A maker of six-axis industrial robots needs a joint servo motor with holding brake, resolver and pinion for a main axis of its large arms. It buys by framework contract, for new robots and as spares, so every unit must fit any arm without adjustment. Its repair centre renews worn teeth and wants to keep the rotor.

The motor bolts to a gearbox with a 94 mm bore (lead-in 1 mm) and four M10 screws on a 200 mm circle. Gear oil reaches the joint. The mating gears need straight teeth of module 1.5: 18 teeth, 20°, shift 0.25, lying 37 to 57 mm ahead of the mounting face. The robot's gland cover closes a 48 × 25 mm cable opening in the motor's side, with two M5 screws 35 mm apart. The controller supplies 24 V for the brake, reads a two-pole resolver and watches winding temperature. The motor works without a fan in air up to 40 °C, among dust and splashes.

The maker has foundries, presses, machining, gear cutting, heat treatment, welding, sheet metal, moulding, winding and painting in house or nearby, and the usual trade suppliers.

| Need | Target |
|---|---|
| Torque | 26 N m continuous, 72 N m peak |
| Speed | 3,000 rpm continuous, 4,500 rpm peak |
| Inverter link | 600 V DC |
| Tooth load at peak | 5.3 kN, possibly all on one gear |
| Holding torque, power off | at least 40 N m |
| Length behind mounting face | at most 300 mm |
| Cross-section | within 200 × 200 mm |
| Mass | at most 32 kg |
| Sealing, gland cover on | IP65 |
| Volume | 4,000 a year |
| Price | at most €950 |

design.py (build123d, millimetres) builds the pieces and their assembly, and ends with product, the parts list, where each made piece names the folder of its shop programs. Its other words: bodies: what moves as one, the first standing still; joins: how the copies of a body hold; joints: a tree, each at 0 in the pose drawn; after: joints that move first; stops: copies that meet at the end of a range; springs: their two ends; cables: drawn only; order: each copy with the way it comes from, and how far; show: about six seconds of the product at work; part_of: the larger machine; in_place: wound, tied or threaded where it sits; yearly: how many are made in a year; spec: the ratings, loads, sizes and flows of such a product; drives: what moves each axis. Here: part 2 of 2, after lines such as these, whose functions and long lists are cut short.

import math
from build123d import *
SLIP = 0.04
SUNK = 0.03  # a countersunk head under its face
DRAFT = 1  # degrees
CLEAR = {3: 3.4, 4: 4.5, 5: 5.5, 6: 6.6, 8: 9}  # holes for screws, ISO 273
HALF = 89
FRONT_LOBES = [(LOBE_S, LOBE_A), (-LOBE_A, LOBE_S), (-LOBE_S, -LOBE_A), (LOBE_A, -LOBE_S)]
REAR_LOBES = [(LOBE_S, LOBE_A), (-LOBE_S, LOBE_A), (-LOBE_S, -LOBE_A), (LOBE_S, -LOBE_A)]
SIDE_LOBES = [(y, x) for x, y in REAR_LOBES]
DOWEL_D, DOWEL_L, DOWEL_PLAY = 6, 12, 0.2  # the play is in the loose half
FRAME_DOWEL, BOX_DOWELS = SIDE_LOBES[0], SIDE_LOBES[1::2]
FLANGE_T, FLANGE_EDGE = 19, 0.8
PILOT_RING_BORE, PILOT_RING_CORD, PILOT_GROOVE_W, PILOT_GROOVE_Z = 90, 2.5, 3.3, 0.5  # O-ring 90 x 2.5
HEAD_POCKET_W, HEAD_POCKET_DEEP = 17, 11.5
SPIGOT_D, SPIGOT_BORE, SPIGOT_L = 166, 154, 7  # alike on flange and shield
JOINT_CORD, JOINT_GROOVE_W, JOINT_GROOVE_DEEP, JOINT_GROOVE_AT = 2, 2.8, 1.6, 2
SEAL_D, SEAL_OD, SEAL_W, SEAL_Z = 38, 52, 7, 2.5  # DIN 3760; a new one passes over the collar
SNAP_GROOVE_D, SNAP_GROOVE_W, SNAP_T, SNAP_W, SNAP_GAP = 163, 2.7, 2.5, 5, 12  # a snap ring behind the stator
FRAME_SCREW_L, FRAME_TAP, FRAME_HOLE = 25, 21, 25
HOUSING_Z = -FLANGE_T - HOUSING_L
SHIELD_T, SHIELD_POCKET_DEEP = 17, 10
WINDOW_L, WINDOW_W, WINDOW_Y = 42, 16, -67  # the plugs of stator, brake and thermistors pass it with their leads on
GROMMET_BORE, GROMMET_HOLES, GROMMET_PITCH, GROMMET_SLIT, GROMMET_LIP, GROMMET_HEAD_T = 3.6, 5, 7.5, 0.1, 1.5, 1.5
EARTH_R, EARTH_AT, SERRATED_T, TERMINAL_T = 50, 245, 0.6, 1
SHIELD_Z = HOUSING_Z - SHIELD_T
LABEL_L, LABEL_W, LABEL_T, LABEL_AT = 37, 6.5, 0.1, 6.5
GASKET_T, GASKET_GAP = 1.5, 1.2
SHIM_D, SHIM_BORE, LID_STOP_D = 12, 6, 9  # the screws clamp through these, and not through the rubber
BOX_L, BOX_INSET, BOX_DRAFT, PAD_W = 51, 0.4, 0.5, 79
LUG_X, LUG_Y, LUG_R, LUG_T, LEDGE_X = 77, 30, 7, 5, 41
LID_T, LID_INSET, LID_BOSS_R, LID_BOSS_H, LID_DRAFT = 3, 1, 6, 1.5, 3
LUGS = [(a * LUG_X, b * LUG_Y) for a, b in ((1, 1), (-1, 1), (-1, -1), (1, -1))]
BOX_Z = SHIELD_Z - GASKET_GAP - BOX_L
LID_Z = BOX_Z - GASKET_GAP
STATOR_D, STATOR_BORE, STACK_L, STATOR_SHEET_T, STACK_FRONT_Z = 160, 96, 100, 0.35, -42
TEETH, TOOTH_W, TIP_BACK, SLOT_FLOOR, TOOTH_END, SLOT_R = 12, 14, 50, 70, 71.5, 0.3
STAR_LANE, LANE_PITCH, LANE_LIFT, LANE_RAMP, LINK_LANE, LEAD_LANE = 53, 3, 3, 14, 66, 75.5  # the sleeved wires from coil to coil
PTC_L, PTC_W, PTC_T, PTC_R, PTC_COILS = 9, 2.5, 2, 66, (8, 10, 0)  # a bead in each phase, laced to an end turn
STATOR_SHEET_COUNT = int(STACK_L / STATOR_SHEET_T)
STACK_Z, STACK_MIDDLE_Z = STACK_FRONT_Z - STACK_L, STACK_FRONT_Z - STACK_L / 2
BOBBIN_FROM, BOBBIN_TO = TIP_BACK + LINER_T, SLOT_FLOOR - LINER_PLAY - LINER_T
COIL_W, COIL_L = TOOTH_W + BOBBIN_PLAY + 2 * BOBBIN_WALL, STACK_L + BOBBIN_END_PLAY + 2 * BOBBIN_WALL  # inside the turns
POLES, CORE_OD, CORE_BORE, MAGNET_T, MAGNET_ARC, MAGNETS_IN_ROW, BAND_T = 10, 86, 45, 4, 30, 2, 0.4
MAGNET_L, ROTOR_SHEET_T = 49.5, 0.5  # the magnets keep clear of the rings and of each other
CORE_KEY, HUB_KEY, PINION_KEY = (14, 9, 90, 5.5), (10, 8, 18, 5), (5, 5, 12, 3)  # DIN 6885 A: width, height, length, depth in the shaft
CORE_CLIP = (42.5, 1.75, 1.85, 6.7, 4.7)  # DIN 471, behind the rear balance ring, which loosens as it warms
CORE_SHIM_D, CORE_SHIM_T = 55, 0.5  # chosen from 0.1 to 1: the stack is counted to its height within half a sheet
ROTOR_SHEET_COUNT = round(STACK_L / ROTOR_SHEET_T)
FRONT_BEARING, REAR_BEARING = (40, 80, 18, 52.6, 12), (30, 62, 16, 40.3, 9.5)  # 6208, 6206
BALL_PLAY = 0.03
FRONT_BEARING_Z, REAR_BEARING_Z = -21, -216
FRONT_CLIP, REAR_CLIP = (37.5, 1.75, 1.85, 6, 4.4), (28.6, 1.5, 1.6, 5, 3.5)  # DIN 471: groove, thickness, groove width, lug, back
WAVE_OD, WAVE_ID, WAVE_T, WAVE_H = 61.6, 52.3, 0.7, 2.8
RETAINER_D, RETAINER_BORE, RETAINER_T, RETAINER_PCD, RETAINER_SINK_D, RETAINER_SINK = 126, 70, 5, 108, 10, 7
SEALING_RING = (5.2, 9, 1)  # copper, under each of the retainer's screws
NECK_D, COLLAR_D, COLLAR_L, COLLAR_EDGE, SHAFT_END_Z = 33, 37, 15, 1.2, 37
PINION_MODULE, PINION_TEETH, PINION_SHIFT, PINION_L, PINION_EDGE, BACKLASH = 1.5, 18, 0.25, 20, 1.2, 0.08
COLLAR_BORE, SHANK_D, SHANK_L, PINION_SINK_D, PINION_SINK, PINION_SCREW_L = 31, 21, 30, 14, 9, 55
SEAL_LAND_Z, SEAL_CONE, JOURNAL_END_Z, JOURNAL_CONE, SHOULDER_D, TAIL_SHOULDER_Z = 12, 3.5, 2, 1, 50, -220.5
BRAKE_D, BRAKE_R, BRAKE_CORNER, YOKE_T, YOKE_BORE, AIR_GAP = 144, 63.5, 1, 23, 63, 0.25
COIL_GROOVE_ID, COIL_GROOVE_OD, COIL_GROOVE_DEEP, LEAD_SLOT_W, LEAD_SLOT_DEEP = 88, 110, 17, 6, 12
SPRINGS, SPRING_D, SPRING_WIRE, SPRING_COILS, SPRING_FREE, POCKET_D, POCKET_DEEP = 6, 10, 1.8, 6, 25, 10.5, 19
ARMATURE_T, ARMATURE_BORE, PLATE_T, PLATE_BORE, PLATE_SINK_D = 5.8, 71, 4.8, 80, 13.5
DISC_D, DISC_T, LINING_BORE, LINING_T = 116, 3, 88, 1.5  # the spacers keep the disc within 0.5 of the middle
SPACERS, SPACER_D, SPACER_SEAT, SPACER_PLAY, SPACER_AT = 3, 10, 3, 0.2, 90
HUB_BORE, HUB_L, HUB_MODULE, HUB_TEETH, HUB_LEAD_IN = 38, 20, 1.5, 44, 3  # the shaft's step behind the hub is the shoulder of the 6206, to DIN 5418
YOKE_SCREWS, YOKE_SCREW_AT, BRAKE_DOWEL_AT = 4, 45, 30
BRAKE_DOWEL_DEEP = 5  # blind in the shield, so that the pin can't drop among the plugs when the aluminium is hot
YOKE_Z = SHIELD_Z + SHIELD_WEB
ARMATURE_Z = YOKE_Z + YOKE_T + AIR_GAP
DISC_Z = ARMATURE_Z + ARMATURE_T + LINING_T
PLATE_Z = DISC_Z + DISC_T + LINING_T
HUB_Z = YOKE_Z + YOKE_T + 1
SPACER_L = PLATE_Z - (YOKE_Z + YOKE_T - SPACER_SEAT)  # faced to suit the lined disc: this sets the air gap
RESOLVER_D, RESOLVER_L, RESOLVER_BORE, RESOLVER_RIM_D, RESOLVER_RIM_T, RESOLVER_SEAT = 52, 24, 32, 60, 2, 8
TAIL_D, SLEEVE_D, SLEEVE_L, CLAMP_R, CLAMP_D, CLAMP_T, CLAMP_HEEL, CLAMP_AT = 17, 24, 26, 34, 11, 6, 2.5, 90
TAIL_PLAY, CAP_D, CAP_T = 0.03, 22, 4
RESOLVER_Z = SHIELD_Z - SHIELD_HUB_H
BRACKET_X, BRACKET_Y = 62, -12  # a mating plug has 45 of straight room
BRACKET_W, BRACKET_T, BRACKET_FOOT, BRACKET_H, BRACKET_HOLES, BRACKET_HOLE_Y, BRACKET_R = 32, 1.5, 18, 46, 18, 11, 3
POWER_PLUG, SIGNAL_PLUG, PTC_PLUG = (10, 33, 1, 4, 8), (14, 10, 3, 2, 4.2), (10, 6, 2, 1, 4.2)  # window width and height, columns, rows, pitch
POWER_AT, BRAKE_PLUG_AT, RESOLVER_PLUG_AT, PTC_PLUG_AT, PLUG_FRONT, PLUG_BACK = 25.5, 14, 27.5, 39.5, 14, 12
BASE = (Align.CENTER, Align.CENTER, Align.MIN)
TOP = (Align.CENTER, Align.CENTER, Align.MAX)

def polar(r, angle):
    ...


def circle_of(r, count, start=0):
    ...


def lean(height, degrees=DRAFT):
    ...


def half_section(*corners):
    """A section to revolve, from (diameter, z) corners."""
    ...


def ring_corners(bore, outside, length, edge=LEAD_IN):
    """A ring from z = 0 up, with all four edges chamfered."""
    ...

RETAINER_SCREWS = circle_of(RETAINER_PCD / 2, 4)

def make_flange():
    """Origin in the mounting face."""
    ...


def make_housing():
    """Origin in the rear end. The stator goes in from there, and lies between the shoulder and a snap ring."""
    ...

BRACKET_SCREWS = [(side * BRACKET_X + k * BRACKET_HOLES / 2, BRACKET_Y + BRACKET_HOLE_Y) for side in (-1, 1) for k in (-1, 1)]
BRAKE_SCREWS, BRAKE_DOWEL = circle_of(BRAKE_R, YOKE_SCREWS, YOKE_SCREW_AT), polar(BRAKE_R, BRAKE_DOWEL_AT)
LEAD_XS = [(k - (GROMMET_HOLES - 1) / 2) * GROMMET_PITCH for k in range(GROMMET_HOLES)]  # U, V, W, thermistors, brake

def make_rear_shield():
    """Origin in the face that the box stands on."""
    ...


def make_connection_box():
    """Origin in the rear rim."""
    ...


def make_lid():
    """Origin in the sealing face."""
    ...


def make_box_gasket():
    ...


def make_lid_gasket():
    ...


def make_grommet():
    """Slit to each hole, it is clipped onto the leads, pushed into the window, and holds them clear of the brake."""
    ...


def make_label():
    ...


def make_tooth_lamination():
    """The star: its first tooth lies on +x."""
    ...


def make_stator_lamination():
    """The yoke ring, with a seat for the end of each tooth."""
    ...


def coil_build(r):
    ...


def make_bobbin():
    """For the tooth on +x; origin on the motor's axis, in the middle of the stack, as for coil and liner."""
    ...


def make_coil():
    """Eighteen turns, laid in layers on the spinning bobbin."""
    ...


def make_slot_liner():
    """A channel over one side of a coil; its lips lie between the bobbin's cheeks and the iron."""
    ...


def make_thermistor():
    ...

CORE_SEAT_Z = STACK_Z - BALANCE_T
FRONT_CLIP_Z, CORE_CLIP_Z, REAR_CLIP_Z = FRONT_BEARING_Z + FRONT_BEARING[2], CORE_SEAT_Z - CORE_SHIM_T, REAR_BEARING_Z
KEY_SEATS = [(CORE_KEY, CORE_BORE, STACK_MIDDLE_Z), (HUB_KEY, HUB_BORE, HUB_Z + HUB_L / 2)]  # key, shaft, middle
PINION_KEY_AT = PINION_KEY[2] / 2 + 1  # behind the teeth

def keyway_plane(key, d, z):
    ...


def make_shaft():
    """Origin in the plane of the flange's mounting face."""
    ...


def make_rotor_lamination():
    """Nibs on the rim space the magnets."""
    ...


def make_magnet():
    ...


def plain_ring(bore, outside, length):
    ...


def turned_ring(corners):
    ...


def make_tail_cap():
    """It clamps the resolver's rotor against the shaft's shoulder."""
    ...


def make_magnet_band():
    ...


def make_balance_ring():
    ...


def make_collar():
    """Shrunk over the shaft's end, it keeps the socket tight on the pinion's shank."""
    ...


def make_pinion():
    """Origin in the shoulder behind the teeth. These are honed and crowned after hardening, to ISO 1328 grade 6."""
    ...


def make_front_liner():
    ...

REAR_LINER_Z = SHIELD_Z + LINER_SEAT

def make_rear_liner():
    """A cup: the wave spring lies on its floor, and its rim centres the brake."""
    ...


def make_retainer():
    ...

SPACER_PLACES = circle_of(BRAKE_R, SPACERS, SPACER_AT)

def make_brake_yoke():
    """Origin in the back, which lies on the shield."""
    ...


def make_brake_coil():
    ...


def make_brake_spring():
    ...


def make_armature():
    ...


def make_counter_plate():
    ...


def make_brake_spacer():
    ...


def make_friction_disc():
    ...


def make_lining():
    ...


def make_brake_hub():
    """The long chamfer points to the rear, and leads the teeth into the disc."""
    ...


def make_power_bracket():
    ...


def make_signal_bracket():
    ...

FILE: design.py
# ---------------------------------------------------------------- bought parts


def plug_housing(w, h, columns, rows, pitch):
    """It snaps into its window from -y, with its leads on; the harness plugs in from +y, and one chamfered well keys it."""
    with BuildPart() as plug:
        with Locations((0, (PLUG_FRONT - PLUG_BACK) / 2, 0)):
            Box(w - 0.2, PLUG_FRONT + PLUG_BACK, h - 0.2)
        Box(w + 2, 1.5, h + 2, align=(Align.CENTER, Align.MAX, Align.CENTER))
        with BuildSketch():  # the barbs
            for side in (1, -1):
                Polygon(*[(side * (w / 2 - 0.1), BRACKET_T), (side * (w / 2 + 0.5), BRACKET_T), (side * (w / 2 - 0.1), BRACKET_T + 5)][::side], align=None)
        extrude(amount=2, both=True)
        with BuildSketch(Plane.XZ.offset(-PLUG_FRONT)) as wells:
            with GridLocations(pitch, pitch, columns, rows):
                Rectangle(0.8 * pitch, 0.8 * pitch)
            chamfer(wells.vertices().group_by(Axis.X)[0].sort_by(Axis.Y)[0], 0.25 * pitch)
        extrude(amount=9, mode=Mode.SUBTRACT)
        with Locations(Plane.XZ.offset(9 - PLUG_FRONT)), GridLocations(pitch, pitch, columns, rows):  # the pins
            Cylinder(0.14 * pitch, 7, align=TOP)
    return plug.part


def make_power_plug():
    return plug_housing(*POWER_PLUG)


def make_signal_plug():
    return plug_housing(*SIGNAL_PLUG)


def make_thermistor_plug():
    return plug_housing(*PTC_PLUG)


def make_resolver_stator():
    """Origin under its rim."""
    with BuildPart() as stator:
        with Locations((0, 0, RESOLVER_SEAT)):
            Cylinder(RESOLVER_D / 2, RESOLVER_L, align=TOP)
        Cylinder(RESOLVER_RIM_D / 2, RESOLVER_RIM_T, align=TOP)
        Hole(RESOLVER_BORE / 2)
    return stator.part


def make_resolver_rotor():
    with BuildPart() as rotor:
        Cylinder(SLEEVE_D / 2, SLEEVE_L, align=TOP)
        with Locations((0, 0, -SLEEVE_L + 0.5)):
            Cylinder(RESOLVER_BORE / 2 - 0.3, RESOLVER_L - 2, align=BASE)
        Hole(TAIL_D / 2)
    return rotor.part


def make_resolver_clamp():
    """A lever: its heel stands on the shield beyond the screw, so that half the screw's force bears on the resolver's rim, toward -x."""
    with BuildPart() as clamp:
        Cylinder(CLAMP_D / 2, CLAMP_T, align=TOP)
        with Locations((-CLAMP_HEEL, 0, 0)):
            Box(CLAMP_D, CLAMP_D, RESOLVER_RIM_T, align=TOP, mode=Mode.SUBTRACT)
        Hole(CLEAR[3] / 2)
    return clamp.part


def inner_ring(bore, outside, width, shoulder, ball):
    with BuildPart() as ring:
        revolve(half_section(*ring_corners(bore, shoulder, width, 0.3)), Axis.Z)
        with Locations((0, 0, width / 2)):
            Torus((bore + outside) / 4, ball / 2 + BALL_PLAY, mode=Mode.SUBTRACT)
    return ring.part


def outer_ring(bore, outside, width, shoulder, ball):
    """With its balls, and a seal on each side that stands back from the face."""
    rim, lip = outside - (shoulder - bore) + 1, shoulder + 0.2
    seal = [(rim, 2), (lip, 2), (lip, 0.5), (rim, 0.5), (rim, 0)]
    with BuildPart() as ring:
        revolve(half_section(*seal, *ring_corners(bore, outside, width, 0.6)[1:5], *[(d, width - z) for d, z in seal[::-1]]), Axis.Z)
        with Locations((0, 0, width / 2)):
            Torus((bore + outside) / 4, ball / 2)
    return ring.part


def circlip(groove, thick, slot, lug, back):
    inner, across = groove / 2, 0.14 * groove
    with BuildPart() as clip:
        with BuildSketch():
            with Locations((0, 0.2 * back)):
                Circle(inner + 0.8 * back)
            with Locations((0, -0.6 * inner)):
                Rectangle(3 * across, inner + lug, align=(Align.CENTER, Align.MAX))
            Circle(inner + lug, mode=Mode.INTERSECT)
            Circle(inner, mode=Mode.SUBTRACT)
            Rectangle(across, inner + 2 * lug, align=(Align.CENTER, Align.MAX), mode=Mode.SUBTRACT)
            with Locations((-across, 1 - inner - 0.6 * lug), (across, 1 - inner - 0.6 * lug)):
                Circle(0.2 * lug, mode=Mode.SUBTRACT)
        extrude(amount=thick)
    return clip.part


def make_snap_ring():
    with BuildPart() as ring:
        Cylinder(SNAP_GROOVE_D / 2, SNAP_T, align=TOP)
        Hole(SNAP_GROOVE_D / 2 - SNAP_W)
        Box(SNAP_GROOVE_D, SNAP_GAP, SNAP_T, align=(Align.MIN, Align.CENTER, Align.MAX), mode=Mode.SUBTRACT)
    return ring.part


def parallel_key(width, height, length, deep):
    with BuildPart() as key:
        with BuildSketch():
            SlotOverall(length, width)
        extrude(amount=height)
        chamfer(key.edges().filter_by(Axis.Z, reverse=True), 0.3)
    return key.part


def make_wave_spring():
    wave = (WAVE_H - WAVE_T) / 2
    rims = [Edge.make_spline([(*polar(d / 2, a), wave + wave * math.cos(math.radians(3 * a))) for a in range(0, 360, 10)], periodic=True) for d in (WAVE_ID, WAVE_OD)]
    with BuildPart() as spring:
        extrude(Face.make_surface_from_curves(*rims), amount=WAVE_T, dir=(0, 0, 1))
    return spring.part


def make_shaft_seal():
    """The open side, with the garter spring, faces the gearbox's oil at +z."""
    r, h, w = SEAL_D / 2, (SEAL_OD - SEAL_D) / 2, SEAL_W
    case = [(0.93, 0), (1, 0.1), (1, 0.9), (0.93, 1), (0.76, 1), (0.72, 0.95), (0.72, 0.28)]
    lips = [(0.3, 0.28), (0.25, 0.42), (0.3, 0.56), (0.3, 0.76), (0.36, 0.8), (0.36, 0.88), (0.3, 0.95), (0.23, 0.95), (0, 0.72), (0.205, 0.28), (0.21, 0.18), (0, 0.1), (0, 0.04), (0.22, 0)]
    with BuildPart() as seal:
        with BuildSketch(Plane.XZ):
            Polygon(*[(r + a * h, b * w) for a, b in case], *[(r + a * w, b * w) for a, b in lips], align=None)
            with Locations((r + 0.34 * w, 0.66 * w)):
                Circle(0.07 * w)
        revolve(axis=Axis.Z)
    return seal.part


def o_ring(bore, cord):
    with BuildPart() as ring:
        Torus((bore + cord) / 2, cord / 2)
    return ring.part


def screw(d, length, head="cap"):
    """ISO 4762 cap, ISO 7380 button or ISO 10642 countersunk screw."""
    across, key = {3: (5.5, 2.5), 4: (7, 3), 5: (8.5, 4), 6: (10, 5), 8: (13, 6)}[d]
    top, key, socket, heads = {
        "cap": (d, key, 0.55 * d, [(d, 0), (across, 0), (across, 0.9 * d), (0.9 * across, d)]),
        "button": (0.55 * d, 0.6 * d, 0.4 * d, [(d, 0), (1.9 * d, 0), (1.9 * d, 0.08 * d), (1.7 * d, 0.24 * d), (1.3 * d, 0.42 * d), (0.76 * d, 0.55 * d)]),
        "countersunk": (0, 2 / 3 * d, 0.4 * d, [(d, -0.62 * d), (2.24 * d, 0)]),
    }[head]
    with BuildPart() as part:
        revolve(half_section((0, -length), (d - 1.2, -length), (d, 0.6 - length), *heads, (0, top)), Axis.Z)
        with BuildSketch(Plane.XY.offset(top)):
            RegularPolygon(key / 2, 6, major_radius=False)
        extrude(amount=-socket, mode=Mode.SUBTRACT)
    return part.part


def make_lock_washer():
    with BuildPart() as washer:
        Cylinder(12.7 / 2, 2, align=BASE)
        Hole(8.1 / 2)
        with Locations(Location((-12.7 / 2, 0, 1), (30, 0, 0))):
            Box(12.7 / 2, 0.34, 8, mode=Mode.SUBTRACT)
    return washer.part


def make_serrated_washer():
    with BuildPart() as washer:
        Cylinder(10 / 2, SERRATED_T, align=BASE)
        Hole(5.3 / 2)
        with PolarLocations(10 / 2, 14):
            Box(2.4, 0.3, 2, mode=Mode.SUBTRACT)
    return washer.part


def make_dowel():
    return turned_ring([(0, 0), *ring_corners(0, DOWEL_D, DOWEL_L, 0.6)[1:5], (0, DOWEL_L)])


def make_earth_terminal():
    """The wire leaves along +x."""
    with BuildPart() as terminal:
        with BuildSketch():
            Circle(9.5 / 2)
            Rectangle(9, 4.8, align=(Align.MIN, Align.CENTER))
            Circle(5.3 / 2, mode=Mode.SUBTRACT)
        extrude(amount=TERMINAL_T)
        with BuildSketch(Plane.YZ.offset(7.5)), Locations((0, 2.8)):
            Circle(2.8)
            Circle(1.8, mode=Mode.SUBTRACT)
        extrude(amount=7)
    return terminal.part


# ---------------------------------------------------------------- assembly

MOTOR = Location(Plane((0, 0, HALF), x_dir=(0, 1, 0), z_dir=(1, 0, 0)))
BACK = Rot(180, 0, 0)  # for what points to the rear
BRACKET_TURN = Rot(0, 180, 0)
GROMMET_Z = SHIELD_Z - GROMMET_HEAD_T


def at(z, x=0, y=0, turn=0):
    return MOTOR * Pos(x, y, z) * Rot(0, 0, turn)


def point(x, y, z):
    return [round(v, 2) for v in at(z, x, y).position]


def way(x, y, z):
    return [round(v, 3) for v in Vector(z, x, y).normalized()]


def through(r, angle, z, out=0, round_=0, along=0):
    """A cable's point by radius, angle and station, and its heading: outward, round the axis and along it."""
    heading = Vector(out, round_, along).rotate(Axis.Z, angle)
    return ["frame", point(*polar(r, angle), z), way(*heading)]


def end_turn_z(r):
    return STACK_MIDDLE_Z - COIL_L / 2 - coil_build(r)


def link(k):
    """From coil k to its neighbour of the same phase."""
    middle, z = 360 / TEETH * (k + 0.5), end_turn_z(LINK_LANE)
    return [through(LINK_LANE, middle - 9, z, 0, 1, -0.2), through(LINK_LANE, middle, z - 1, 0, 1), through(LINK_LANE, middle + 9, z, 0, 1, 0.2)]


def jumper(first, last, r):
    """From coil to coil over the ends of those between. Each jumper has a radius of its own, so that none crosses another."""
    start, end, z = 360 / TEETH * first, 360 / TEETH * last, end_turn_z(r)
    a, b = start + LANE_RAMP, end - LANE_RAMP
    steps = max(round((b - a) / 25), 1)
    return [through(r, start, z, 0, 1, -0.3), *[through(r, a + (b - a) * k / steps, z - LANE_LIFT, 0, 1) for k in range(steps + 1)], through(r, end, z, 0, 1, 0.3)]


def into_plug(side, height, x, z):
    return ["frame", point(side * BRACKET_X + x, BRACKET_Y - PLUG_BACK, SHIELD_Z - height + z), way(0, 1, 0)]


def in_grommet(hole, aside=0):
    return [["frame", point(LEAD_XS[hole], WINDOW_Y + aside, z), way(0, 0, -1)] for z in (YOKE_Z + 1, GROMMET_Z)]


def phase_lead(k, hole, sense):
    """From coil k round the outside of the end turns (sense 0: straight back), along the brake's notch, through the grommet and to the power plug."""
    start, z = 360 / TEETH * k - 5, end_turn_z(LINK_LANE)
    if sense:
        notch = 270 + math.degrees(math.asin(LEAD_XS[hole] / LEAD_LANE))
        lane = [through(LINK_LANE - 1, start, z, 0.6, sense, -0.5), through(LEAD_LANE, start + 20 * sense, z - 3, 0, sense),
                through(LEAD_LANE, notch - 13 * sense, z - 3, 0, sense), through(LEAD_LANE - 2, notch, z - 21, -0.2, 0, -1)]
    else:
        lane = [through(LINK_LANE, start, z, along=-1)]
    return [*lane, *in_grommet(hole), into_plug(-1, POWER_AT, 0, (0.5 - hole) * POWER_PLUG[4])]


def on_bead(k, side, sense):
    """Where a wire leaves (sense 1) or enters (-1) one end of the thermistor on coil k."""
    return through(PTC_R, 360 / TEETH * k + side * math.degrees(PTC_L / 2 / PTC_R), end_turn_z(PTC_R) - PTC_T / 2, 0.5 * sense, side * sense, -0.4 * sense)


def over_cheek(angle, out=1, round_=0):
    """Where a thermistor's wire crosses the outer cheek of a bobbin."""
    return through(BOBBIN_TO + 1, angle, end_turn_z(PTC_R) - 3, out, round_)


def bead_lane(first, last, lane):
    """Round the outside of the bobbins, under the phase leads."""
    sense, z = math.copysign(1, last - first), end_turn_z(PTC_R)
    return [through(LEAD_LANE - 1.5, first + (last - first) * k / 2, z + 1.5 * lane, 0, sense) for k in range(3)]


def ptc_lead(start, k):
    return [*start, *in_grommet(3, 0.6 * k), into_plug(1, PTC_PLUG_AT, PTC_PLUG[4] / 2 * k, 0)]


def brake_lead(k):
    return [["frame", point(LEAD_XS[-1], -math.sqrt((COIL_GROOVE_OD / 2) ** 2 - LEAD_XS[-1] ** 2), YOKE_Z + YOKE_T - LEAD_SLOT_DEEP / 2 - k), way(0, -1, 0)],
            *in_grommet(4, 0.8 * k), into_plug(1, BRAKE_PLUG_AT, 0, SIGNAL_PLUG[4] / 2 * k)]


def wire(d, colour, points):
    return {"d": d, "finish": f"{colour} plastic", "through": points}


EARTH_TURN = EARTH_AT - 90
EARTH_END = Vector(*polar(EARTH_R, EARTH_AT)) + Vector(*polar(13, EARTH_TURN))

if __name__ == "__main__":
    stator_lamination, tooth_lamination, rotor_lamination, magnet = make_stator_lamination(), make_tooth_lamination(), make_rotor_lamination(), make_magnet()
    bobbin, coil, liner, thermistor = make_bobbin(), make_coil(), make_slot_liner(), make_thermistor()
    balance_ring, lining, spring, spacer, clamp = make_balance_ring(), make_lining(), make_brake_spring(), make_brake_spacer(), make_resolver_clamp()
    frame_screw, lock_washer, dowel, signal_plug = screw(8, FRAME_SCREW_L), make_lock_washer(), make_dowel(), make_signal_plug()
    retainer_screw, plate_screw, yoke_screw, clamp_screw = screw(5, 20), screw(6, 30, "countersunk"), screw(6, 20), screw(3, 12)
    box_screw, lid_screw, bracket_screw, serrated_washer = screw(5, 16), screw(5, 16, "button"), screw(4, 8), make_serrated_washer()
    shim, sealing_ring, joint_ring = plain_ring(SHIM_BORE, SHIM_D, GASKET_GAP), plain_ring(*SEALING_RING), o_ring(SPIGOT_D - 2 * JOINT_GROOVE_DEEP, JOINT_CORD)
    squeeze = (GASKET_T - GASKET_GAP) / 2
    ring_at = JOINT_GROOVE_AT + JOINT_GROOVE_W / 2
    assembly = Compound(children=[
        at(HOUSING_Z) * make_housing(),  # Housing-1
        at(0) * make_flange(),  # Flange-1
        at(SHIELD_Z) * make_rear_shield(),  # Rear shield-1
        at(BOX_Z) * make_connection_box(),  # Connection box-1
        at(LID_Z) * make_lid(),  # Lid-1
        at(BOX_Z + BOX_L - squeeze) * make_box_gasket(),  # Box gasket-1
        at(LID_Z - squeeze) * make_lid_gasket(),  # Lid gasket-1
        at(SHIELD_Z + LABEL_AT, 0, HALF - lean(SHIELD_T - LABEL_AT)) * Rot(-90 - DRAFT, 0, 0) * make_label(),  # Label-1
        *[at(-HEAD_POCKET_DEEP, *p, 90 * k + 90) * lock_washer for k, p in enumerate(FRONT_LOBES)],  # Lock washer
        *[at(2 - HEAD_POCKET_DEEP, *p) * frame_screw for p in FRONT_LOBES],  # Flange screw
        *[at(SHIELD_Z + SHIELD_POCKET_DEEP, *p) * BACK * frame_screw for p in REAR_LOBES],  # Shield screw
        *[at(z - DOWEL_L / 2, *p) * dowel for z, p in [(-FLANGE_T, FRAME_DOWEL), (HOUSING_Z, FRAME_DOWEL), *[(SHIELD_Z, p) for p in BOX_DOWELS], (YOKE_Z - BRAKE_DOWEL_DEEP + DOWEL_L / 2, BRAKE_DOWEL)]],  # Dowel
        *[at(BOX_Z + BOX_L - LUG_T, *p) * BACK * serrated_washer for p in LUGS],  # Box washer
        *[at(BOX_Z + BOX_L - LUG_T - SERRATED_T, *p) * BACK * box_screw for p in LUGS],  # Box screw
        *[at(LID_Z - LID_T - LID_BOSS_H, *p) * BACK * serrated_washer for p in REAR_LOBES + SIDE_LOBES],  # Lid washer
        *[at(LID_Z - LID_T - LID_BOSS_H - SERRATED_T, *p) * BACK * lid_screw for p in REAR_LOBES + SIDE_LOBES],  # Lid screw
        at(PILOT_GROOVE_Z + PILOT_GROOVE_W / 2) * o_ring(PILOT_RING_BORE, PILOT_RING_CORD),  # Pilot O-ring-1
        *[at(z) * joint_ring for z in (-FLANGE_T - ring_at, HOUSING_Z + ring_at)],  # Spigot O-ring
        *[at(BOX_Z + BOX_L, *p) * shim for p in LUGS],  # Shim
        at(SHIELD_Z, 0, WINDOW_Y) * make_grommet(),  # Grommet-1
        at(SEAL_Z) * make_shaft_seal(),  # Shaft seal-1
        *[at(STACK_FRONT_Z - k * STATOR_SHEET_T) * stator_lamination for k in range(STATOR_SHEET_COUNT, 0, -1)],  # Stator lamination
        *[at(STACK_FRONT_Z - k * STATOR_SHEET_T) * tooth_lamination for k in range(STATOR_SHEET_COUNT, 0, -1)],  # Tooth lamination
        *[at(STACK_MIDDLE_Z, turn=360 / TEETH * k) * bobbin for k in range(TEETH)],  # Bobbin
        *[at(STACK_MIDDLE_Z, turn=360 / TEETH * k) * coil for k in range(TEETH)],  # Stator coil
        *[at(STACK_MIDDLE_Z, turn=360 / TEETH * k) * Rot(side, 0, 0) * liner for k in range(TEETH) for side in (0, 180)],  # Slot liner
        *[at(0, turn=360 / TEETH * k) * Pos(PTC_R, 0, end_turn_z(PTC_R)) * Rot(0, 90 + 180 / TEETH, 0) * thermistor for k in PTC_COILS],  # Thermistor
        at(STACK_Z) * make_snap_ring(),  # Snap ring-1
        at(0) * make_shaft(),  # Shaft-1
        *[at(STACK_Z + k * ROTOR_SHEET_T) * rotor_lamination for k in range(ROTOR_SHEET_COUNT)],  # Rotor lamination
        *[at(STACK_Z + (row + 0.5) * STACK_L / MAGNETS_IN_ROW, turn=360 / POLES * k) * magnet for row in range(MAGNETS_IN_ROW) for k in range(POLES)],  # Magnet
        at(STACK_Z) * make_magnet_band(),  # Magnet band-1
        *[at(z) * balance_ring for z in (STACK_FRONT_Z, CORE_SEAT_Z)],  # Balance ring
        at(CORE_CLIP_Z) * plain_ring(CORE_BORE + 2 * SLIP, CORE_SHIM_D, CORE_SHIM_T),  # Core shim-1
        at(CORE_CLIP_Z - CORE_CLIP[1]) * circlip(*CORE_CLIP),  # Core circlip-1
        MOTOR * Location(keyway_plane(*KEY_SEATS[0])) * parallel_key(*CORE_KEY),  # Core key-1
        MOTOR * Location(keyway_plane(*KEY_SEATS[1])) * parallel_key(*HUB_KEY),  # Hub key-1
        MOTOR * Location(keyway_plane(PINION_KEY, SHANK_D, SHAFT_END_Z - PINION_KEY_AT)) * parallel_key(*PINION_KEY),  # Pinion key-1
        at(SHAFT_END_Z - COLLAR_L) * make_collar(),  # Collar-1
        at(SHAFT_END_Z) * make_pinion(),  # Pinion-1
        at(SHAFT_END_Z + PINION_L - PINION_SINK) * screw(8, PINION_SCREW_L),  # Pinion screw-1
        at(FRONT_BEARING_Z) * make_front_liner(),  # Front liner-1
        at(FRONT_BEARING_Z) * inner_ring(*FRONT_BEARING),  # Front bearing inner ring-1
        at(FRONT_BEARING_Z) * outer_ring(*FRONT_BEARING),  # Front bearing outer ring-1
        at(FRONT_CLIP_Z) * circlip(*FRONT_CLIP),  # Front circlip-1
        at(FRONT_BEARING_Z) * BACK * make_retainer(),  # Retainer-1
        *[at(-RETAINER_SINK, *p) * sealing_ring for p in RETAINER_SCREWS],  # Sealing ring
        *[at(SEALING_RING[2] - RETAINER_SINK, *p) * retainer_screw for p in RETAINER_SCREWS],  # Retainer screw
        at(REAR_LINER_Z) * make_rear_liner(),  # Rear liner-1
        at(REAR_BEARING_Z) * inner_ring(*REAR_BEARING),  # Rear bearing inner ring-1
        at(REAR_BEARING_Z) * outer_ring(*REAR_BEARING),  # Rear bearing outer ring-1
        at(REAR_CLIP_Z - REAR_CLIP[1]) * circlip(*REAR_CLIP),  # Rear circlip-1
        at(REAR_BEARING_Z - WAVE_H) * make_wave_spring(),  # Wave spring-1
        at(YOKE_Z) * make_brake_yoke(),  # Brake yoke-1
        at(YOKE_Z + YOKE_T - COIL_GROOVE_DEEP) * make_brake_coil(),  # Brake coil-1
        *[at(YOKE_Z + YOKE_T - POCKET_DEEP, *p) * spring for p in circle_of(BRAKE_R, SPRINGS)],  # Brake spring
        *[at(PLATE_Z - SPACER_L, *p) * spacer for p in SPACER_PLACES],  # Brake spacer
        at(ARMATURE_Z) * make_armature(),  # Armature-1
        at(DISC_Z) * make_friction_disc(),  # Friction disc-1
        *[at(z) * lining for z in (DISC_Z - LINING_T, DISC_Z + DISC_T)],  # Lining
        at(PLATE_Z) * make_counter_plate(),  # Counter plate-1
        *[at(PLATE_Z + PLATE_T - SUNK, *p) * plate_screw for p in SPACER_PLACES],  # Plate screw
        at(HUB_Z + HUB_L, turn=90) * BACK * make_brake_hub(),  # Brake hub-1
        *[at(SHIELD_Z, *p) * BACK * yoke_screw for p in BRAKE_SCREWS],  # Yoke screw
        at(RESOLVER_Z) * make_resolver_stator(),  # Resolver stator-1
        at(TAIL_SHOULDER_Z) * make_resolver_rotor(),  # Resolver rotor-1
        at(TAIL_SHOULDER_Z - SLEEVE_L) * BACK * make_tail_cap(),  # Tail cap-1
        at(TAIL_SHOULDER_Z - SLEEVE_L - CAP_T) * BACK * screw(6, 20),  # Tail screw-1
        *[at(RESOLVER_Z, *p, CLAMP_AT + 120 * k) * clamp for k, p in enumerate(circle_of(CLAMP_R, 3, CLAMP_AT))],  # Resolver clamp
        *[at(RESOLVER_Z - CLAMP_T, *p) * BACK * clamp_screw for p in circle_of(CLAMP_R, 3, CLAMP_AT)],  # Clamp screw
        at(SHIELD_Z, -BRACKET_X, BRACKET_Y) * BRACKET_TURN * make_power_bracket(),  # Power bracket-1
        at(SHIELD_Z, BRACKET_X, BRACKET_Y) * BRACKET_TURN * make_signal_bracket(),  # Signal bracket-1
        *[at(SHIELD_Z - BRACKET_T, *p) * BACK * bracket_screw for p in BRACKET_SCREWS],  # Bracket screw
        at(SHIELD_Z - POWER_AT, -BRACKET_X, BRACKET_Y) * make_power_plug(),  # Power plug-1
        at(SHIELD_Z - BRAKE_PLUG_AT, BRACKET_X, BRACKET_Y) * signal_plug,  # Brake plug-1
        at(SHIELD_Z - RESOLVER_PLUG_AT, BRACKET_X, BRACKET_Y) * BRACKET_TURN * signal_plug,  # Resolver plug-1
        at(SHIELD_Z - PTC_PLUG_AT, BRACKET_X, BRACKET_Y) * make_thermistor_plug(),  # Thermistor plug-1
        at(SHIELD_Z, *polar(EARTH_R, EARTH_AT)) * BACK * serrated_washer,  # Earth washer-1
        at(SHIELD_Z - SERRATED_T, *polar(EARTH_R, EARTH_AT), EARTH_TURN) * BACK * make_earth_terminal(),  # Earth terminal-1
        at(SHIELD_Z - SERRATED_T - TERMINAL_T, *polar(EARTH_R, EARTH_AT)) * BACK * screw(5, 8),  # Earth screw-1
    ])


def copies(name, count, first=1):
    return [f"{name}-{k}" for k in range(first, count + 1)]


def made(name, material, finish, **more):
    return {name: {"folder": name.lower().replace(" ", "_"), "material": material, "finish": finish, **more}}


def bought(name, sold_as, material=None, finish=None, grams=None, **more):
    return {name: {key: value for key, value in {"bought": sold_as, "material": material, "finish": finish, "grams": grams, **more}.items() if value}}


def put(names, side, travel, **more):
    """A step of the assembly, along the shaft from the front (1) or the rear (-1), or from any other way."""
    return {"put": [names] if isinstance(names, str) else names, "from": [side, 0, 0] if side in (1, -1) else side, "travel": travel, **more}


def wound_coil(k):
    """A coil is wound and wrapped away from the stator."""
    return {"group": f"coil {k + 1}", "steps": [put(BOBBINS[k], 1, 10), {"put": [COILS[k]], "in_place": "wound"},
                                                *[put(LINERS[2 * k + n], way(*polar(1, 360 / TEETH * k + side), 0), 10) for n, side in enumerate((90, -90))]]}


PAINT = "#e9ede9 paint"
STATOR_SHEETS, TOOTH_SHEETS, ROTOR_SHEETS = copies("Stator lamination", STATOR_SHEET_COUNT), copies("Tooth lamination", STATOR_SHEET_COUNT), copies("Rotor lamination", ROTOR_SHEET_COUNT)
BOBBINS, COILS, LINERS, THERMISTORS = copies("Bobbin", TEETH), copies("Stator coil", TEETH), copies("Slot liner", 2 * TEETH), copies("Thermistor", len(PTC_COILS))
FRONT_BEARING_NAME, REAR_BEARING_NAME = (f"deep groove ball bearing {size}, FKM seals, polyurea grease to 150 C" for size in ("6208-2RS C3, 40 x 80 x 18", "6206-2RS C3, 30 x 62 x 16"))
RESOLVER_NAME = "brushless resolver size 21, two poles, bore 17, 7 V 10 kHz"
SERRATED_NAME = "serrated lock washer DIN 6798 A, 5.3 x 10 x 0.6"
UP, AXIS = [0, 0, 1], [1, 0, 0]

product = {
    "name": "Robot joint AC servo motor with brake, resolver and pinion",
    "yearly": 4000,
    "part_of": "six-axis industrial robot",
    "pieces": {
        **made("Housing", "aluminium 6063-T6", PAINT),
        **made("Flange", "aluminium A356", PAINT),  # T6, as is the shield; its face and pilot are masked and stay bare
        **made("Rear shield", "aluminium A356", PAINT),
        **made("Connection box", "aluminium A380", PAINT, inside="black paint"),  # the port's land is masked and stays bare
        **made("Lid", "aluminium A380", PAINT, inside="black paint"),
        **made("Box gasket", "rubber FKM", "black rubber"),
        **made("Lid gasket", "rubber NBR", "black rubber"),
        **made("Label", "PET", "white plastic"),
        **made("Grommet", "silicone", "black rubber"),
        **made("Stator lamination", "electrical steel M270-35A", "grey steel"),
        **made("Tooth lamination", "electrical steel M270-35A", "grey steel"),
        **made("Bobbin", "PPS-GF40", "#d9d2b8 plastic"),
        **made("Slot liner", "PET", "#f0ead6 plastic", flexible=True),  # the film is faced with aramid paper, for class F
        **made("Shaft", "alloy steel 42CrMo4", "bright steel"),
        **made("Rotor lamination", "electrical steel M400-50A", "grey steel"),
        **made("Balance ring", "stainless steel 304", "stainless steel"),
        **made("Collar", "case-hardening steel 16MnCr5", "steel"),
        **made("Pinion", "case-hardening steel 16MnCr5", "bright steel"),
        **made("Front liner", "steel C45", "bright steel"),
        **made("Rear liner", "steel C45", "bright steel"),
        **made("Retainer", "mild steel S235", "zinc steel"),
        **made("Brake yoke", "mild steel S235", "zinc steel"),
        **made("Brake spring", "spring steel", "blackened steel"),
        **made("Brake spacer", "free-cutting steel 11SMnPb30", "bright steel"),
        **made("Armature", "mild steel S235", "bright steel"),
        **made("Counter plate", "mild steel S235", "bright steel"),
        **made("Friction disc", "mild steel S235", "blackened steel"),
        **made("Brake hub", "alloy steel 42CrMo4", "blackened steel"),
        **made("Tail cap", "free-cutting steel 11SMnPb30", "bright steel"),
        **made("Power bracket", "galvanised steel DX51D", "zinc steel"),
        **made("Signal bracket", "galvanised steel DX51D", "zinc steel"),
        **bought("Stator coil", "enamelled copper winding wire 3 x 1.4, class F, 18 turns, 20 A", "copper", "copper", 195),
        **bought("Thermistor", "PTC thermistor 145 C in a sleeve for 4 kV, one bead of a triplet, DIN 44082", "plastic", "blue plastic", 0.1),
        **bought("Magnet", "NdFeB arc magnet N38UH, R47 x R43 x 30 deg x 49.5, nickel plated", "neodymium", "nickel", 35),
        **bought("Magnet band", "glass fibre and epoxy banding tape, 0.4 thick", "glass fibre", "#b9b06a plastic", 22),
        **bought("Brake coil", "self-bonding enamelled copper winding wire 0.475, 620 turns, coil 24 V 30 W", "copper", "copper", 305),
        **bought("Lining", "friction lining ring 116 x 88 x 1.5 for holding brakes, static friction 0.4 or more, asbestos free", "friction material", "#4a4038 plastic", 13),
        **bought("Front bearing inner ring", FRONT_BEARING_NAME, "bearing steel", "bright steel", 120),
        **bought("Front bearing outer ring", FRONT_BEARING_NAME, "bearing steel", "bright steel", 250),
        **bought("Rear bearing inner ring", REAR_BEARING_NAME, "bearing steel", "bright steel", 65),
        **bought("Rear bearing outer ring", REAR_BEARING_NAME, "bearing steel", "bright steel", 135),
        **bought("Front circlip", "shaft circlip DIN 471 40 x 1.75, groove 37.5 x 1.85", "spring steel", "blackened spring steel", 6, flexible=True),
        **bought("Core circlip", "shaft circlip DIN 471 45 x 1.75, groove 42.5 x 1.85", "spring steel", "blackened spring steel", 7.5, flexible=True),
        **bought("Rear circlip", "shaft circlip DIN 471 30 x 1.5, groove 28.6 x 1.6", "spring steel", "blackened spring steel", 3.2, flexible=True),

        **bought("Wave spring", "wave spring washer for bearing 6206, 61.6 x 52.3 x 0.7, free height 4.5, 120 N at 2.8", "spring steel", "bright steel", 4.6),
        **bought("Shaft seal", "rotary shaft seal 38 x 52 x 7, type AS, FKM", "rubber FKM", "brown rubber", 15),
        **bought("Pilot O-ring", "ORING 90x2.5", "rubber FKM", "black rubber"),
        **bought("Spigot O-ring", "ORING 162x2", "rubber FKM", "black rubber"),
        **bought("Snap ring", "flat snap ring for bore 160, 5 x 2.5, groove 163 x 2.7", "spring steel", "blackened spring steel", 47, flexible=True),
        **bought("Sealing ring", "flat sealing ring DIN 7603 5 x 9 x 1, copper, for M5", "copper", "copper", 0.4),
        **bought("Core shim", "shim ring DIN 988 45 x 55 x 0.5, thickness to suit", "steel", "bright steel", 3),
        **bought("Shim", "shim ring DIN 988 6 x 12 x 1.2", "steel", "bright steel", 0.8),
        **bought("Core key", "parallel key DIN6885 A 14 x 9 x 90, steel C45", "steel C45", "bright steel", 86),
        **bought("Hub key", "parallel key DIN6885 A 10 x 8 x 18, steel C45", "steel C45", "bright steel", 10),
        **bought("Pinion key", "parallel key DIN6885 A 5 x 5 x 12, steel C45", "steel C45", "bright steel", 2.1),
        **bought("Resolver stator", RESOLVER_NAME, "steel", "bright steel", 190),
        **bought("Resolver rotor", RESOLVER_NAME, "steel", "grey steel", 80),
        **bought("Resolver clamp", "synchro clamp with heel, 11 x 6 for M3, for a rim of 2", "stainless steel", "stainless steel", 3),
        **bought("Power plug", "keyed panel plug housing, 4 poles in a row, pitch 8, 600 V 55 A", "PA6", "black plastic", 16),
        **bought("Brake plug", "keyed panel plug housing, 6 poles, pitch 4.2, 250 V 9 A", "PA6", "white plastic", 4),
        **bought("Resolver plug", "keyed panel plug housing, 6 poles, pitch 4.2, key B, 250 V 9 A", "PA6", "black plastic", 4),
        **bought("Thermistor plug", "keyed panel plug housing, 2 poles, pitch 4.2, 600 V 9 A", "PA6", "blue plastic", 2),
        **bought("Earth terminal", "bare crimp ring terminal M5, 4-6 mm2", "copper, tinned", "tin", 1.4),
        **bought("Lock washer", "spring lock washer M8, DIN 7980, square section, 8.1 x 12.7 x 2", "zinc steel", PAINT, 1),
        # Serrated washers bite through paint and oxide: they earth the shield, the box to the shield, and the lid to the box
        **bought("Earth washer", SERRATED_NAME, "spring steel", "zinc steel", 0.25),
        **bought("Box washer", SERRATED_NAME, "spring steel", "zinc steel", 0.25),
        **bought("Lid washer", SERRATED_NAME, "spring steel", PAINT, 0.25),
        **bought("Dowel", "ISO2338 6x12"),
        **bought("Flange screw", "ISO4762 M8x25", finish=PAINT),
        **bought("Shield screw", "ISO4762 M8x25", finish=PAINT),
        **bought("Lid screw", "ISO7380 M5x16", finish=PAINT),
        **bought("Box screw", "ISO4762 M5x16"),
        **bought("Pinion screw", "ISO4762 M8x55"),
        **bought("Retainer screw", "ISO4762 M5x20"),
        **bought("Plate screw", "ISO10642 M6x30"),
        **bought("Yoke screw", "ISO4762 M6x20"),
        **bought("Tail screw", "ISO4762 M6x20"),
        **bought("Clamp screw", "ISO4762 M3x12"),
        **bought("Bracket screw", "ISO4762 M4x8"),
        **bought("Earth screw", "ISO4762 M5x8"),
    },
    "bodies": {
        "frame": ["Housing-1"],
        "rotor": ["Shaft-1", *ROTOR_SHEETS, *copies("Magnet", POLES * MAGNETS_IN_ROW), "Magnet band-1", *copies("Balance ring", 2), "Core key-1", "Hub key-1", "Pinion key-1", "Collar-1", "Pinion-1", "Pinion screw-1",
                  "Front bearing inner ring-1", "Rear bearing inner ring-1", "Front circlip-1", "Core shim-1", "Core circlip-1", "Rear circlip-1", "Brake hub-1", "Resolver rotor-1", "Tail cap-1", "Tail screw-1"],
        "armature": ["Armature-1"],
        "disc": ["Friction disc-1", *copies("Lining", 2)],
    },
    "joins": [
        # Each stack is baked into one by its sheets' bonding varnish, and goes in as one
        # The yoke's epoxy cures at 130 C, on a mandrel that centres the bore: at every running temperature the housing squeezes the bond
        *[[sheet, "Housing-1", "glue"] for sheet in STATOR_SHEETS],
        *[[teeth, sheet, "press"] for teeth, sheet in zip(TOOTH_SHEETS, STATOR_SHEETS)],
        *[[sheet, "Shaft-1", "press"] for sheet in ROTOR_SHEETS],
        # Impregnating resin, drawn in under vacuum; of the sheets under a bobbin the middle one is named
        *[[bobbin, TOOTH_SHEETS[STATOR_SHEET_COUNT // 2], "glue"] for bobbin in BOBBINS],
        *[[coil, bobbin, "glue"] for coil, bobbin in zip(COILS, BOBBINS)],
        *[[liner, COILS[k // 2], "glue"] for k, liner in enumerate(LINERS)],
        *[[bead, COILS[k], "glue"] for bead, k in zip(THERMISTORS, PTC_COILS)],
        # A magnet is bonded to all the sheets under it, of which the middle one is named
        *[[magnet, ROTOR_SHEETS[ROTOR_SHEET_COUNT * (2 * (k // POLES) + 1) // (2 * MAGNETS_IN_ROW)], "glue"] for k, magnet in enumerate(copies("Magnet", POLES * MAGNETS_IN_ROW))],
        *[["Magnet band-1", magnet, "glue"] for magnet in copies("Magnet", POLES * MAGNETS_IN_ROW)],
        *[[name, "Shaft-1", "press"] for name in (*copies("Balance ring", 2), "Collar-1", "Pinion-1", "Brake hub-1", "Front bearing inner ring-1", "Rear bearing inner ring-1")],
        *[[name, "Flange-1", "press"] for name in ("Front liner-1", "Shaft seal-1", "Dowel-1")],
        *[[name, "Rear shield-1", "press"] for name in ("Rear liner-1", *copies("Dowel", 5, 2), "Grommet-1")],
        *[[name, "Box gasket-1", "press"] for name in copies("Shim", 4)],
        ["Pinion key-1", "Pinion-1", "press"],
        *[[lining, "Friction disc-1", "glue"] for lining in copies("Lining", 2)],
        ["Brake coil-1", "Brake yoke-1", "glue"],  # potted in epoxy
        ["Label-1", "Rear shield-1", "glue"],
        ["Power plug-1", "Power bracket-1", "snap"],
        ["Brake plug-1", "Signal bracket-1", "snap"],
        ["Resolver plug-1", "Signal bracket-1", "snap"],
        ["Thermistor plug-1", "Signal bracket-1", "snap"],
    ],
    "joints": [
        {"name": "rotor", "type": "hinge", "on": "frame", "moves": "rotor", "at": point(0, 0, FRONT_BEARING_Z), "axis": AXIS, "after": {"brake": AIR_GAP}},
        {"name": "brake", "type": "slide", "on": "frame", "moves": "armature", "at": point(0, 0, ARMATURE_Z), "axis": [-1, 0, 0], "range": [0, AIR_GAP]},
        {"name": "disc float", "type": "slide", "on": "rotor", "moves": "disc", "at": point(0, 0, DISC_Z), "axis": [-1, 0, 0], "range": [0, AIR_GAP], "after": {"brake": AIR_GAP}},
    ],
    "stops": [
        {"joint": "brake", "at": 0, "between": ["Armature-1", "Lining-1"]},
        {"joint": "brake", "at": AIR_GAP, "between": ["Armature-1", "Brake yoke-1"]},
        {"joint": "disc float", "at": 0, "between": ["Lining-2", "Counter plate-1"]},
        {"joint": "disc float", "at": AIR_GAP, "between": ["Lining-1", "Armature-1"]},
    ],
    "springs": [{"copy": name, "from": ["frame", point(*p, YOKE_Z + YOKE_T - POCKET_DEEP)], "to": ["armature", point(*p, ARMATURE_Z)]} for name, p in zip(copies("Brake spring", SPRINGS), circle_of(BRAKE_R, SPRINGS))],
    "drives": [
        # All twelve coils and twenty magnets drive, north and south in turn; the first of each is named
        # At 26 N m it loses 250 W at the rated 3000 rpm and 335 W at 4500 rpm: bolted to the gearbox, in air of 40 C, the housing reaches 90 and 107 C
        {"joint": "rotor", "by": ["Stator coil-1", "Magnet-1"], "rated": 26, "peak": 72, "speed": 27000, "brake": True},
    ],
    # The supplies, their switches and fuses are in the robot's controller; its harness comes in by the port. Its stop circuit cuts the first two.
    #   Inverter, link 600 V, 20 A rated, limited to 60 A for seconds -> power plug U, V, W -> ETFE leads of 4 mm2 -> four coils a phase -> star; earth -> its own screw
    #     Coils by number and sense of winding: U +8 -9 -2 +3, V -10 +11 +4 -5, W +12 -1 -6 +7. Warm, they give 1.3 N m an ampere; cold, 550 V peak at 4500 rpm
    #   Brake output, 24 V DC, 1.3 A, with fuse and varistor -> brake plug, plus on pin 2, minus on pin 5 -> leads of 0.5 mm2 -> brake coil
    #   Thermistor input, 2.5 V, 1 mA -> thermistor plug -> three beads in series, on coils 9 (U), 11 (V) and 1 (W)
    #   Measuring board, 7 V 10 kHz, 50 mA -> resolver plug -> three twisted pairs in one screen -> excitation, sine, cosine
    "cables": [
        *[wire(3.6, colour, phase_lead(7 + 2 * k, k, 1 - k)) for k, colour in enumerate(("red", "white", "black"))],
        *[wire(2.8, "yellow", link(k)) for k in range(1, TEETH, 2)],
        *[wire(2.8, "yellow", jumper(8 + 2 * k, 13 + 2 * k, STAR_LANE + (k + 1) * LANE_PITCH)) for k in range(3)],
        *[wire(2.8, "blue", jumper(k, k + 2, STAR_LANE)) for k in (2, 4)],  # the star
        wire(3.6, "green", [["frame", point(EARTH_END.X, EARTH_END.Y, SHIELD_Z - SERRATED_T - 2.8), way(*polar(1, EARTH_TURN), 0)],
                            through(BRAKE_R - 2, 219, SHIELD_Z - 10, 0.65, -0.65, -0.4), into_plug(-1, POWER_AT, 0, 1.5 * POWER_PLUG[4])]),
        *[wire(1.5, colour, brake_lead(k)) for k, colour in ((1, "red"), (-1, "blue"))],
        wire(1, "white", ptc_lead([on_bead(8, 1, 1), *bead_lane(256, 268, 1), through(LEAD_LANE - 5, 275, PLATE_Z, -0.2, 0, -1)], 1)),
        wire(1, "white", [on_bead(8, -1, 1), over_cheek(231), *bead_lane(239, 279, 3.5), through(LEAD_LANE - 3, 287, end_turn_z(PTC_R) + 2.5, -0.2, 1, -1), over_cheek(291, -1, 0.7), on_bead(10, -1, -1)]),
        wire(1, "white", [on_bead(10, 1, 1), *bead_lane(316, 344, 1), on_bead(0, -1, -1)]),
        wire(1, "white", ptc_lead([on_bead(0, 1, 1), over_cheek(369), *bead_lane(360, 284, 2), through(LEAD_LANE - 5, 277, PLATE_Z, -0.2, 0, -1)], -1)),
        wire(4, "grey", [through(RESOLVER_D / 2, 285, RESOLVER_Z - 11, out=1), through(58, 315, RESOLVER_Z - 8, 0.5, 1), into_plug(1, RESOLVER_PLUG_AT, 0, 0)]),
    ],
    "order": [
        put("Housing-1", UP, 200),
        {"group": "star", "steps": [put(sheet, 1, 5) for sheet in TOOTH_SHEETS]},
        {"group": "yoke", "steps": [put(sheet, 1, 5) for sheet in STATOR_SHEETS]},
        *[wound_coil(k) for k in range(TEETH)],
        {"group": "stator", "steps": [
            put("@star", 1, 10),
            *[put(f"@coil {k + 1}", way(*polar(1, 360 / TEETH * k), 0), 25) for k in range(TEETH)],
            put("@yoke", 1, 115),
            put(THERMISTORS, -1, 10),
        ]},
        put("@stator", -1, 170),
        put("Snap ring-1", -1, 50),
        {"group": "disc", "steps": [put("Friction disc-1", 1, 10), put("Lining-1", -1, 10), put("Lining-2", 1, 10)]},
        # The disc is centred on a dummy hub while the plate is screwed down
        {"group": "brake", "steps": [
            put("Brake yoke-1", 1, 10),
            put("Brake coil-1", 1, 25),
            put(copies("Brake spring", SPRINGS), 1, 25),
            put(copies("Brake spacer", SPACERS), 1, 10),
            put("Armature-1", 1, 20),
            put("@disc", 1, 20),
            put("Counter plate-1", 1, 10),
            put(copies("Plate screw", SPACERS), 1, 35),
        ]},
        {"group": "shield", "steps": [
            put("Rear shield-1", 1, 10),
            put("Rear liner-1", 1, 50),
            put(["Dowel-2", "Dowel-5"], 1, 30),
            put(copies("Dowel", 4, 3), -1, 20),
            put("Spigot O-ring-2", 1, 10),
            put("Wave spring-1", 1, 45),
            put("@brake", 1, 25),
            put(copies("Yoke screw", YOKE_SCREWS), -1, 30),
        ]},
        put("@shield", -1, 70),
        put(copies("Shield screw", 4), -1, 40),
        put("Grommet-1", -1, 15),
        {"group": "flange", "steps": [put("Flange-1", -1, 10), put("Front liner-1", -1, 30), put("Dowel-1", -1, 20), put("Spigot O-ring-1", -1, 10)]},
        {"group": "core", "steps": [put(sheet, 1, 5) for sheet in ROTOR_SHEETS]},
        {"group": "pinion", "steps": [put("Pinion-1", 1, 10), put("Pinion key-1", UP, 15)]},
        # For each press fit the bare shaft stands on its shoulder, so that no force goes through a bearing
        {"group": "rotor", "steps": [
            put("Shaft-1", UP, 50),
            put("Collar-1", 1, 20),
            put("@pinion", 1, 35),
            put("Pinion screw-1", 1, 70),
            put("Balance ring-1", -1, 215),
            put("Core key-1", UP, 30),
            put("@core", -1, 215),
            *[put(magnet, way(*polar(1, 360 / POLES * k), 0), 20) for k, magnet in enumerate(copies("Magnet", POLES * MAGNETS_IN_ROW))],
            put("Balance ring-2", -1, 110),
            put("Core shim-1", -1, 105),
            put("Core circlip-1", -1, 105),
            {"put": ["Magnet band-1"], "in_place": "wound"},
            put("Hub key-1", UP, 10),
            put("Brake hub-1", -1, 100),
            put(["Rear bearing inner ring-1", "Rear bearing outer ring-1"], -1, 50),
            put("Rear circlip-1", -1, 35),
            put("Retainer-1", 1, 90),
            put(["Front bearing inner ring-1", "Front bearing outer ring-1"], 1, 85),
            put("Front circlip-1", 1, 65),
            put("@flange", 1, 90),
            put(copies("Sealing ring", 4), 1, 20),
            put(copies("Retainer screw", 4), 1, 40),
        ]},
        # The rotor is lowered into the upright frame, held at both ends against the magnets' pull: the flange slides on four studs in the housing's threads,
        # and a mandrel on the tail slides in the resolver's seat. The brake is held open at 24 V, so that the disc turns into mesh with the hub
        put("@rotor", 1, 240),
        put(copies("Lock washer", 4), 1, 20),
        put(copies("Flange screw", 4), 1, 40),
        put(["Resolver stator-1", "Resolver rotor-1"], -1, 35),
        put("Tail cap-1", -1, 10),
        put("Tail screw-1", -1, 25),
        put(copies("Resolver clamp", 3), -1, 25),
        put(copies("Clamp screw", 3), -1, 25),
        put("Shaft seal-1", 1, 60),
        put("Pilot O-ring-1", 1, 60),
        put("Earth washer-1", -1, 20),
        put("Earth terminal-1", -1, 20),
        put("Earth screw-1", -1, 20),
        put(["Power bracket-1", "Signal bracket-1"], -1, 50),
        put(copies("Bracket screw", 4), -1, 50),
        put(["Power plug-1", "Brake plug-1", "Resolver plug-1", "Thermistor plug-1"], way(0, -1, 0), 16),
        {"group": "gasket", "steps": [put("Box gasket-1", -1, 10), put(copies("Shim", 4), -1, 10)]},
        put("@gasket", -1, 55),
        put("Connection box-1", -1, 55),
        put(copies("Box washer", 4), -1, 65),
        put(copies("Box screw", 4), -1, 65),
        put("Lid gasket-1", -1, 10),
        put("Lid-1", -1, 10),
        put(copies("Lid washer", 8), -1, 10),
        put(copies("Lid screw", 8), -1, 25),
        put("Label-1", UP, 10),
    ],
    "show": [
        {"move": {"brake": AIR_GAP}, "seconds": 0.3},
        {"move": {"disc float": AIR_GAP / 2}, "seconds": 0.2},
        {"move": {"rotor": 720}, "seconds": 2.5},
        {"move": {"rotor": 0}, "seconds": 2.5},
        {"move": {"disc float": 0}, "seconds": 0.2},
        {"move": {"brake": 0}, "seconds": 0.3},
    ],
    "spec": {"grams": 27700, "size": [324, 178, 178], "volts": 600, "ip": 65, "mates": [["Flange-1", "PCD 200"]],
             "loads": [{"joint": "rotor", "newton_metres": 72}, {"on": "Pinion-1", "newtons": 5300, "way": [0, 0, -1]}]},
}
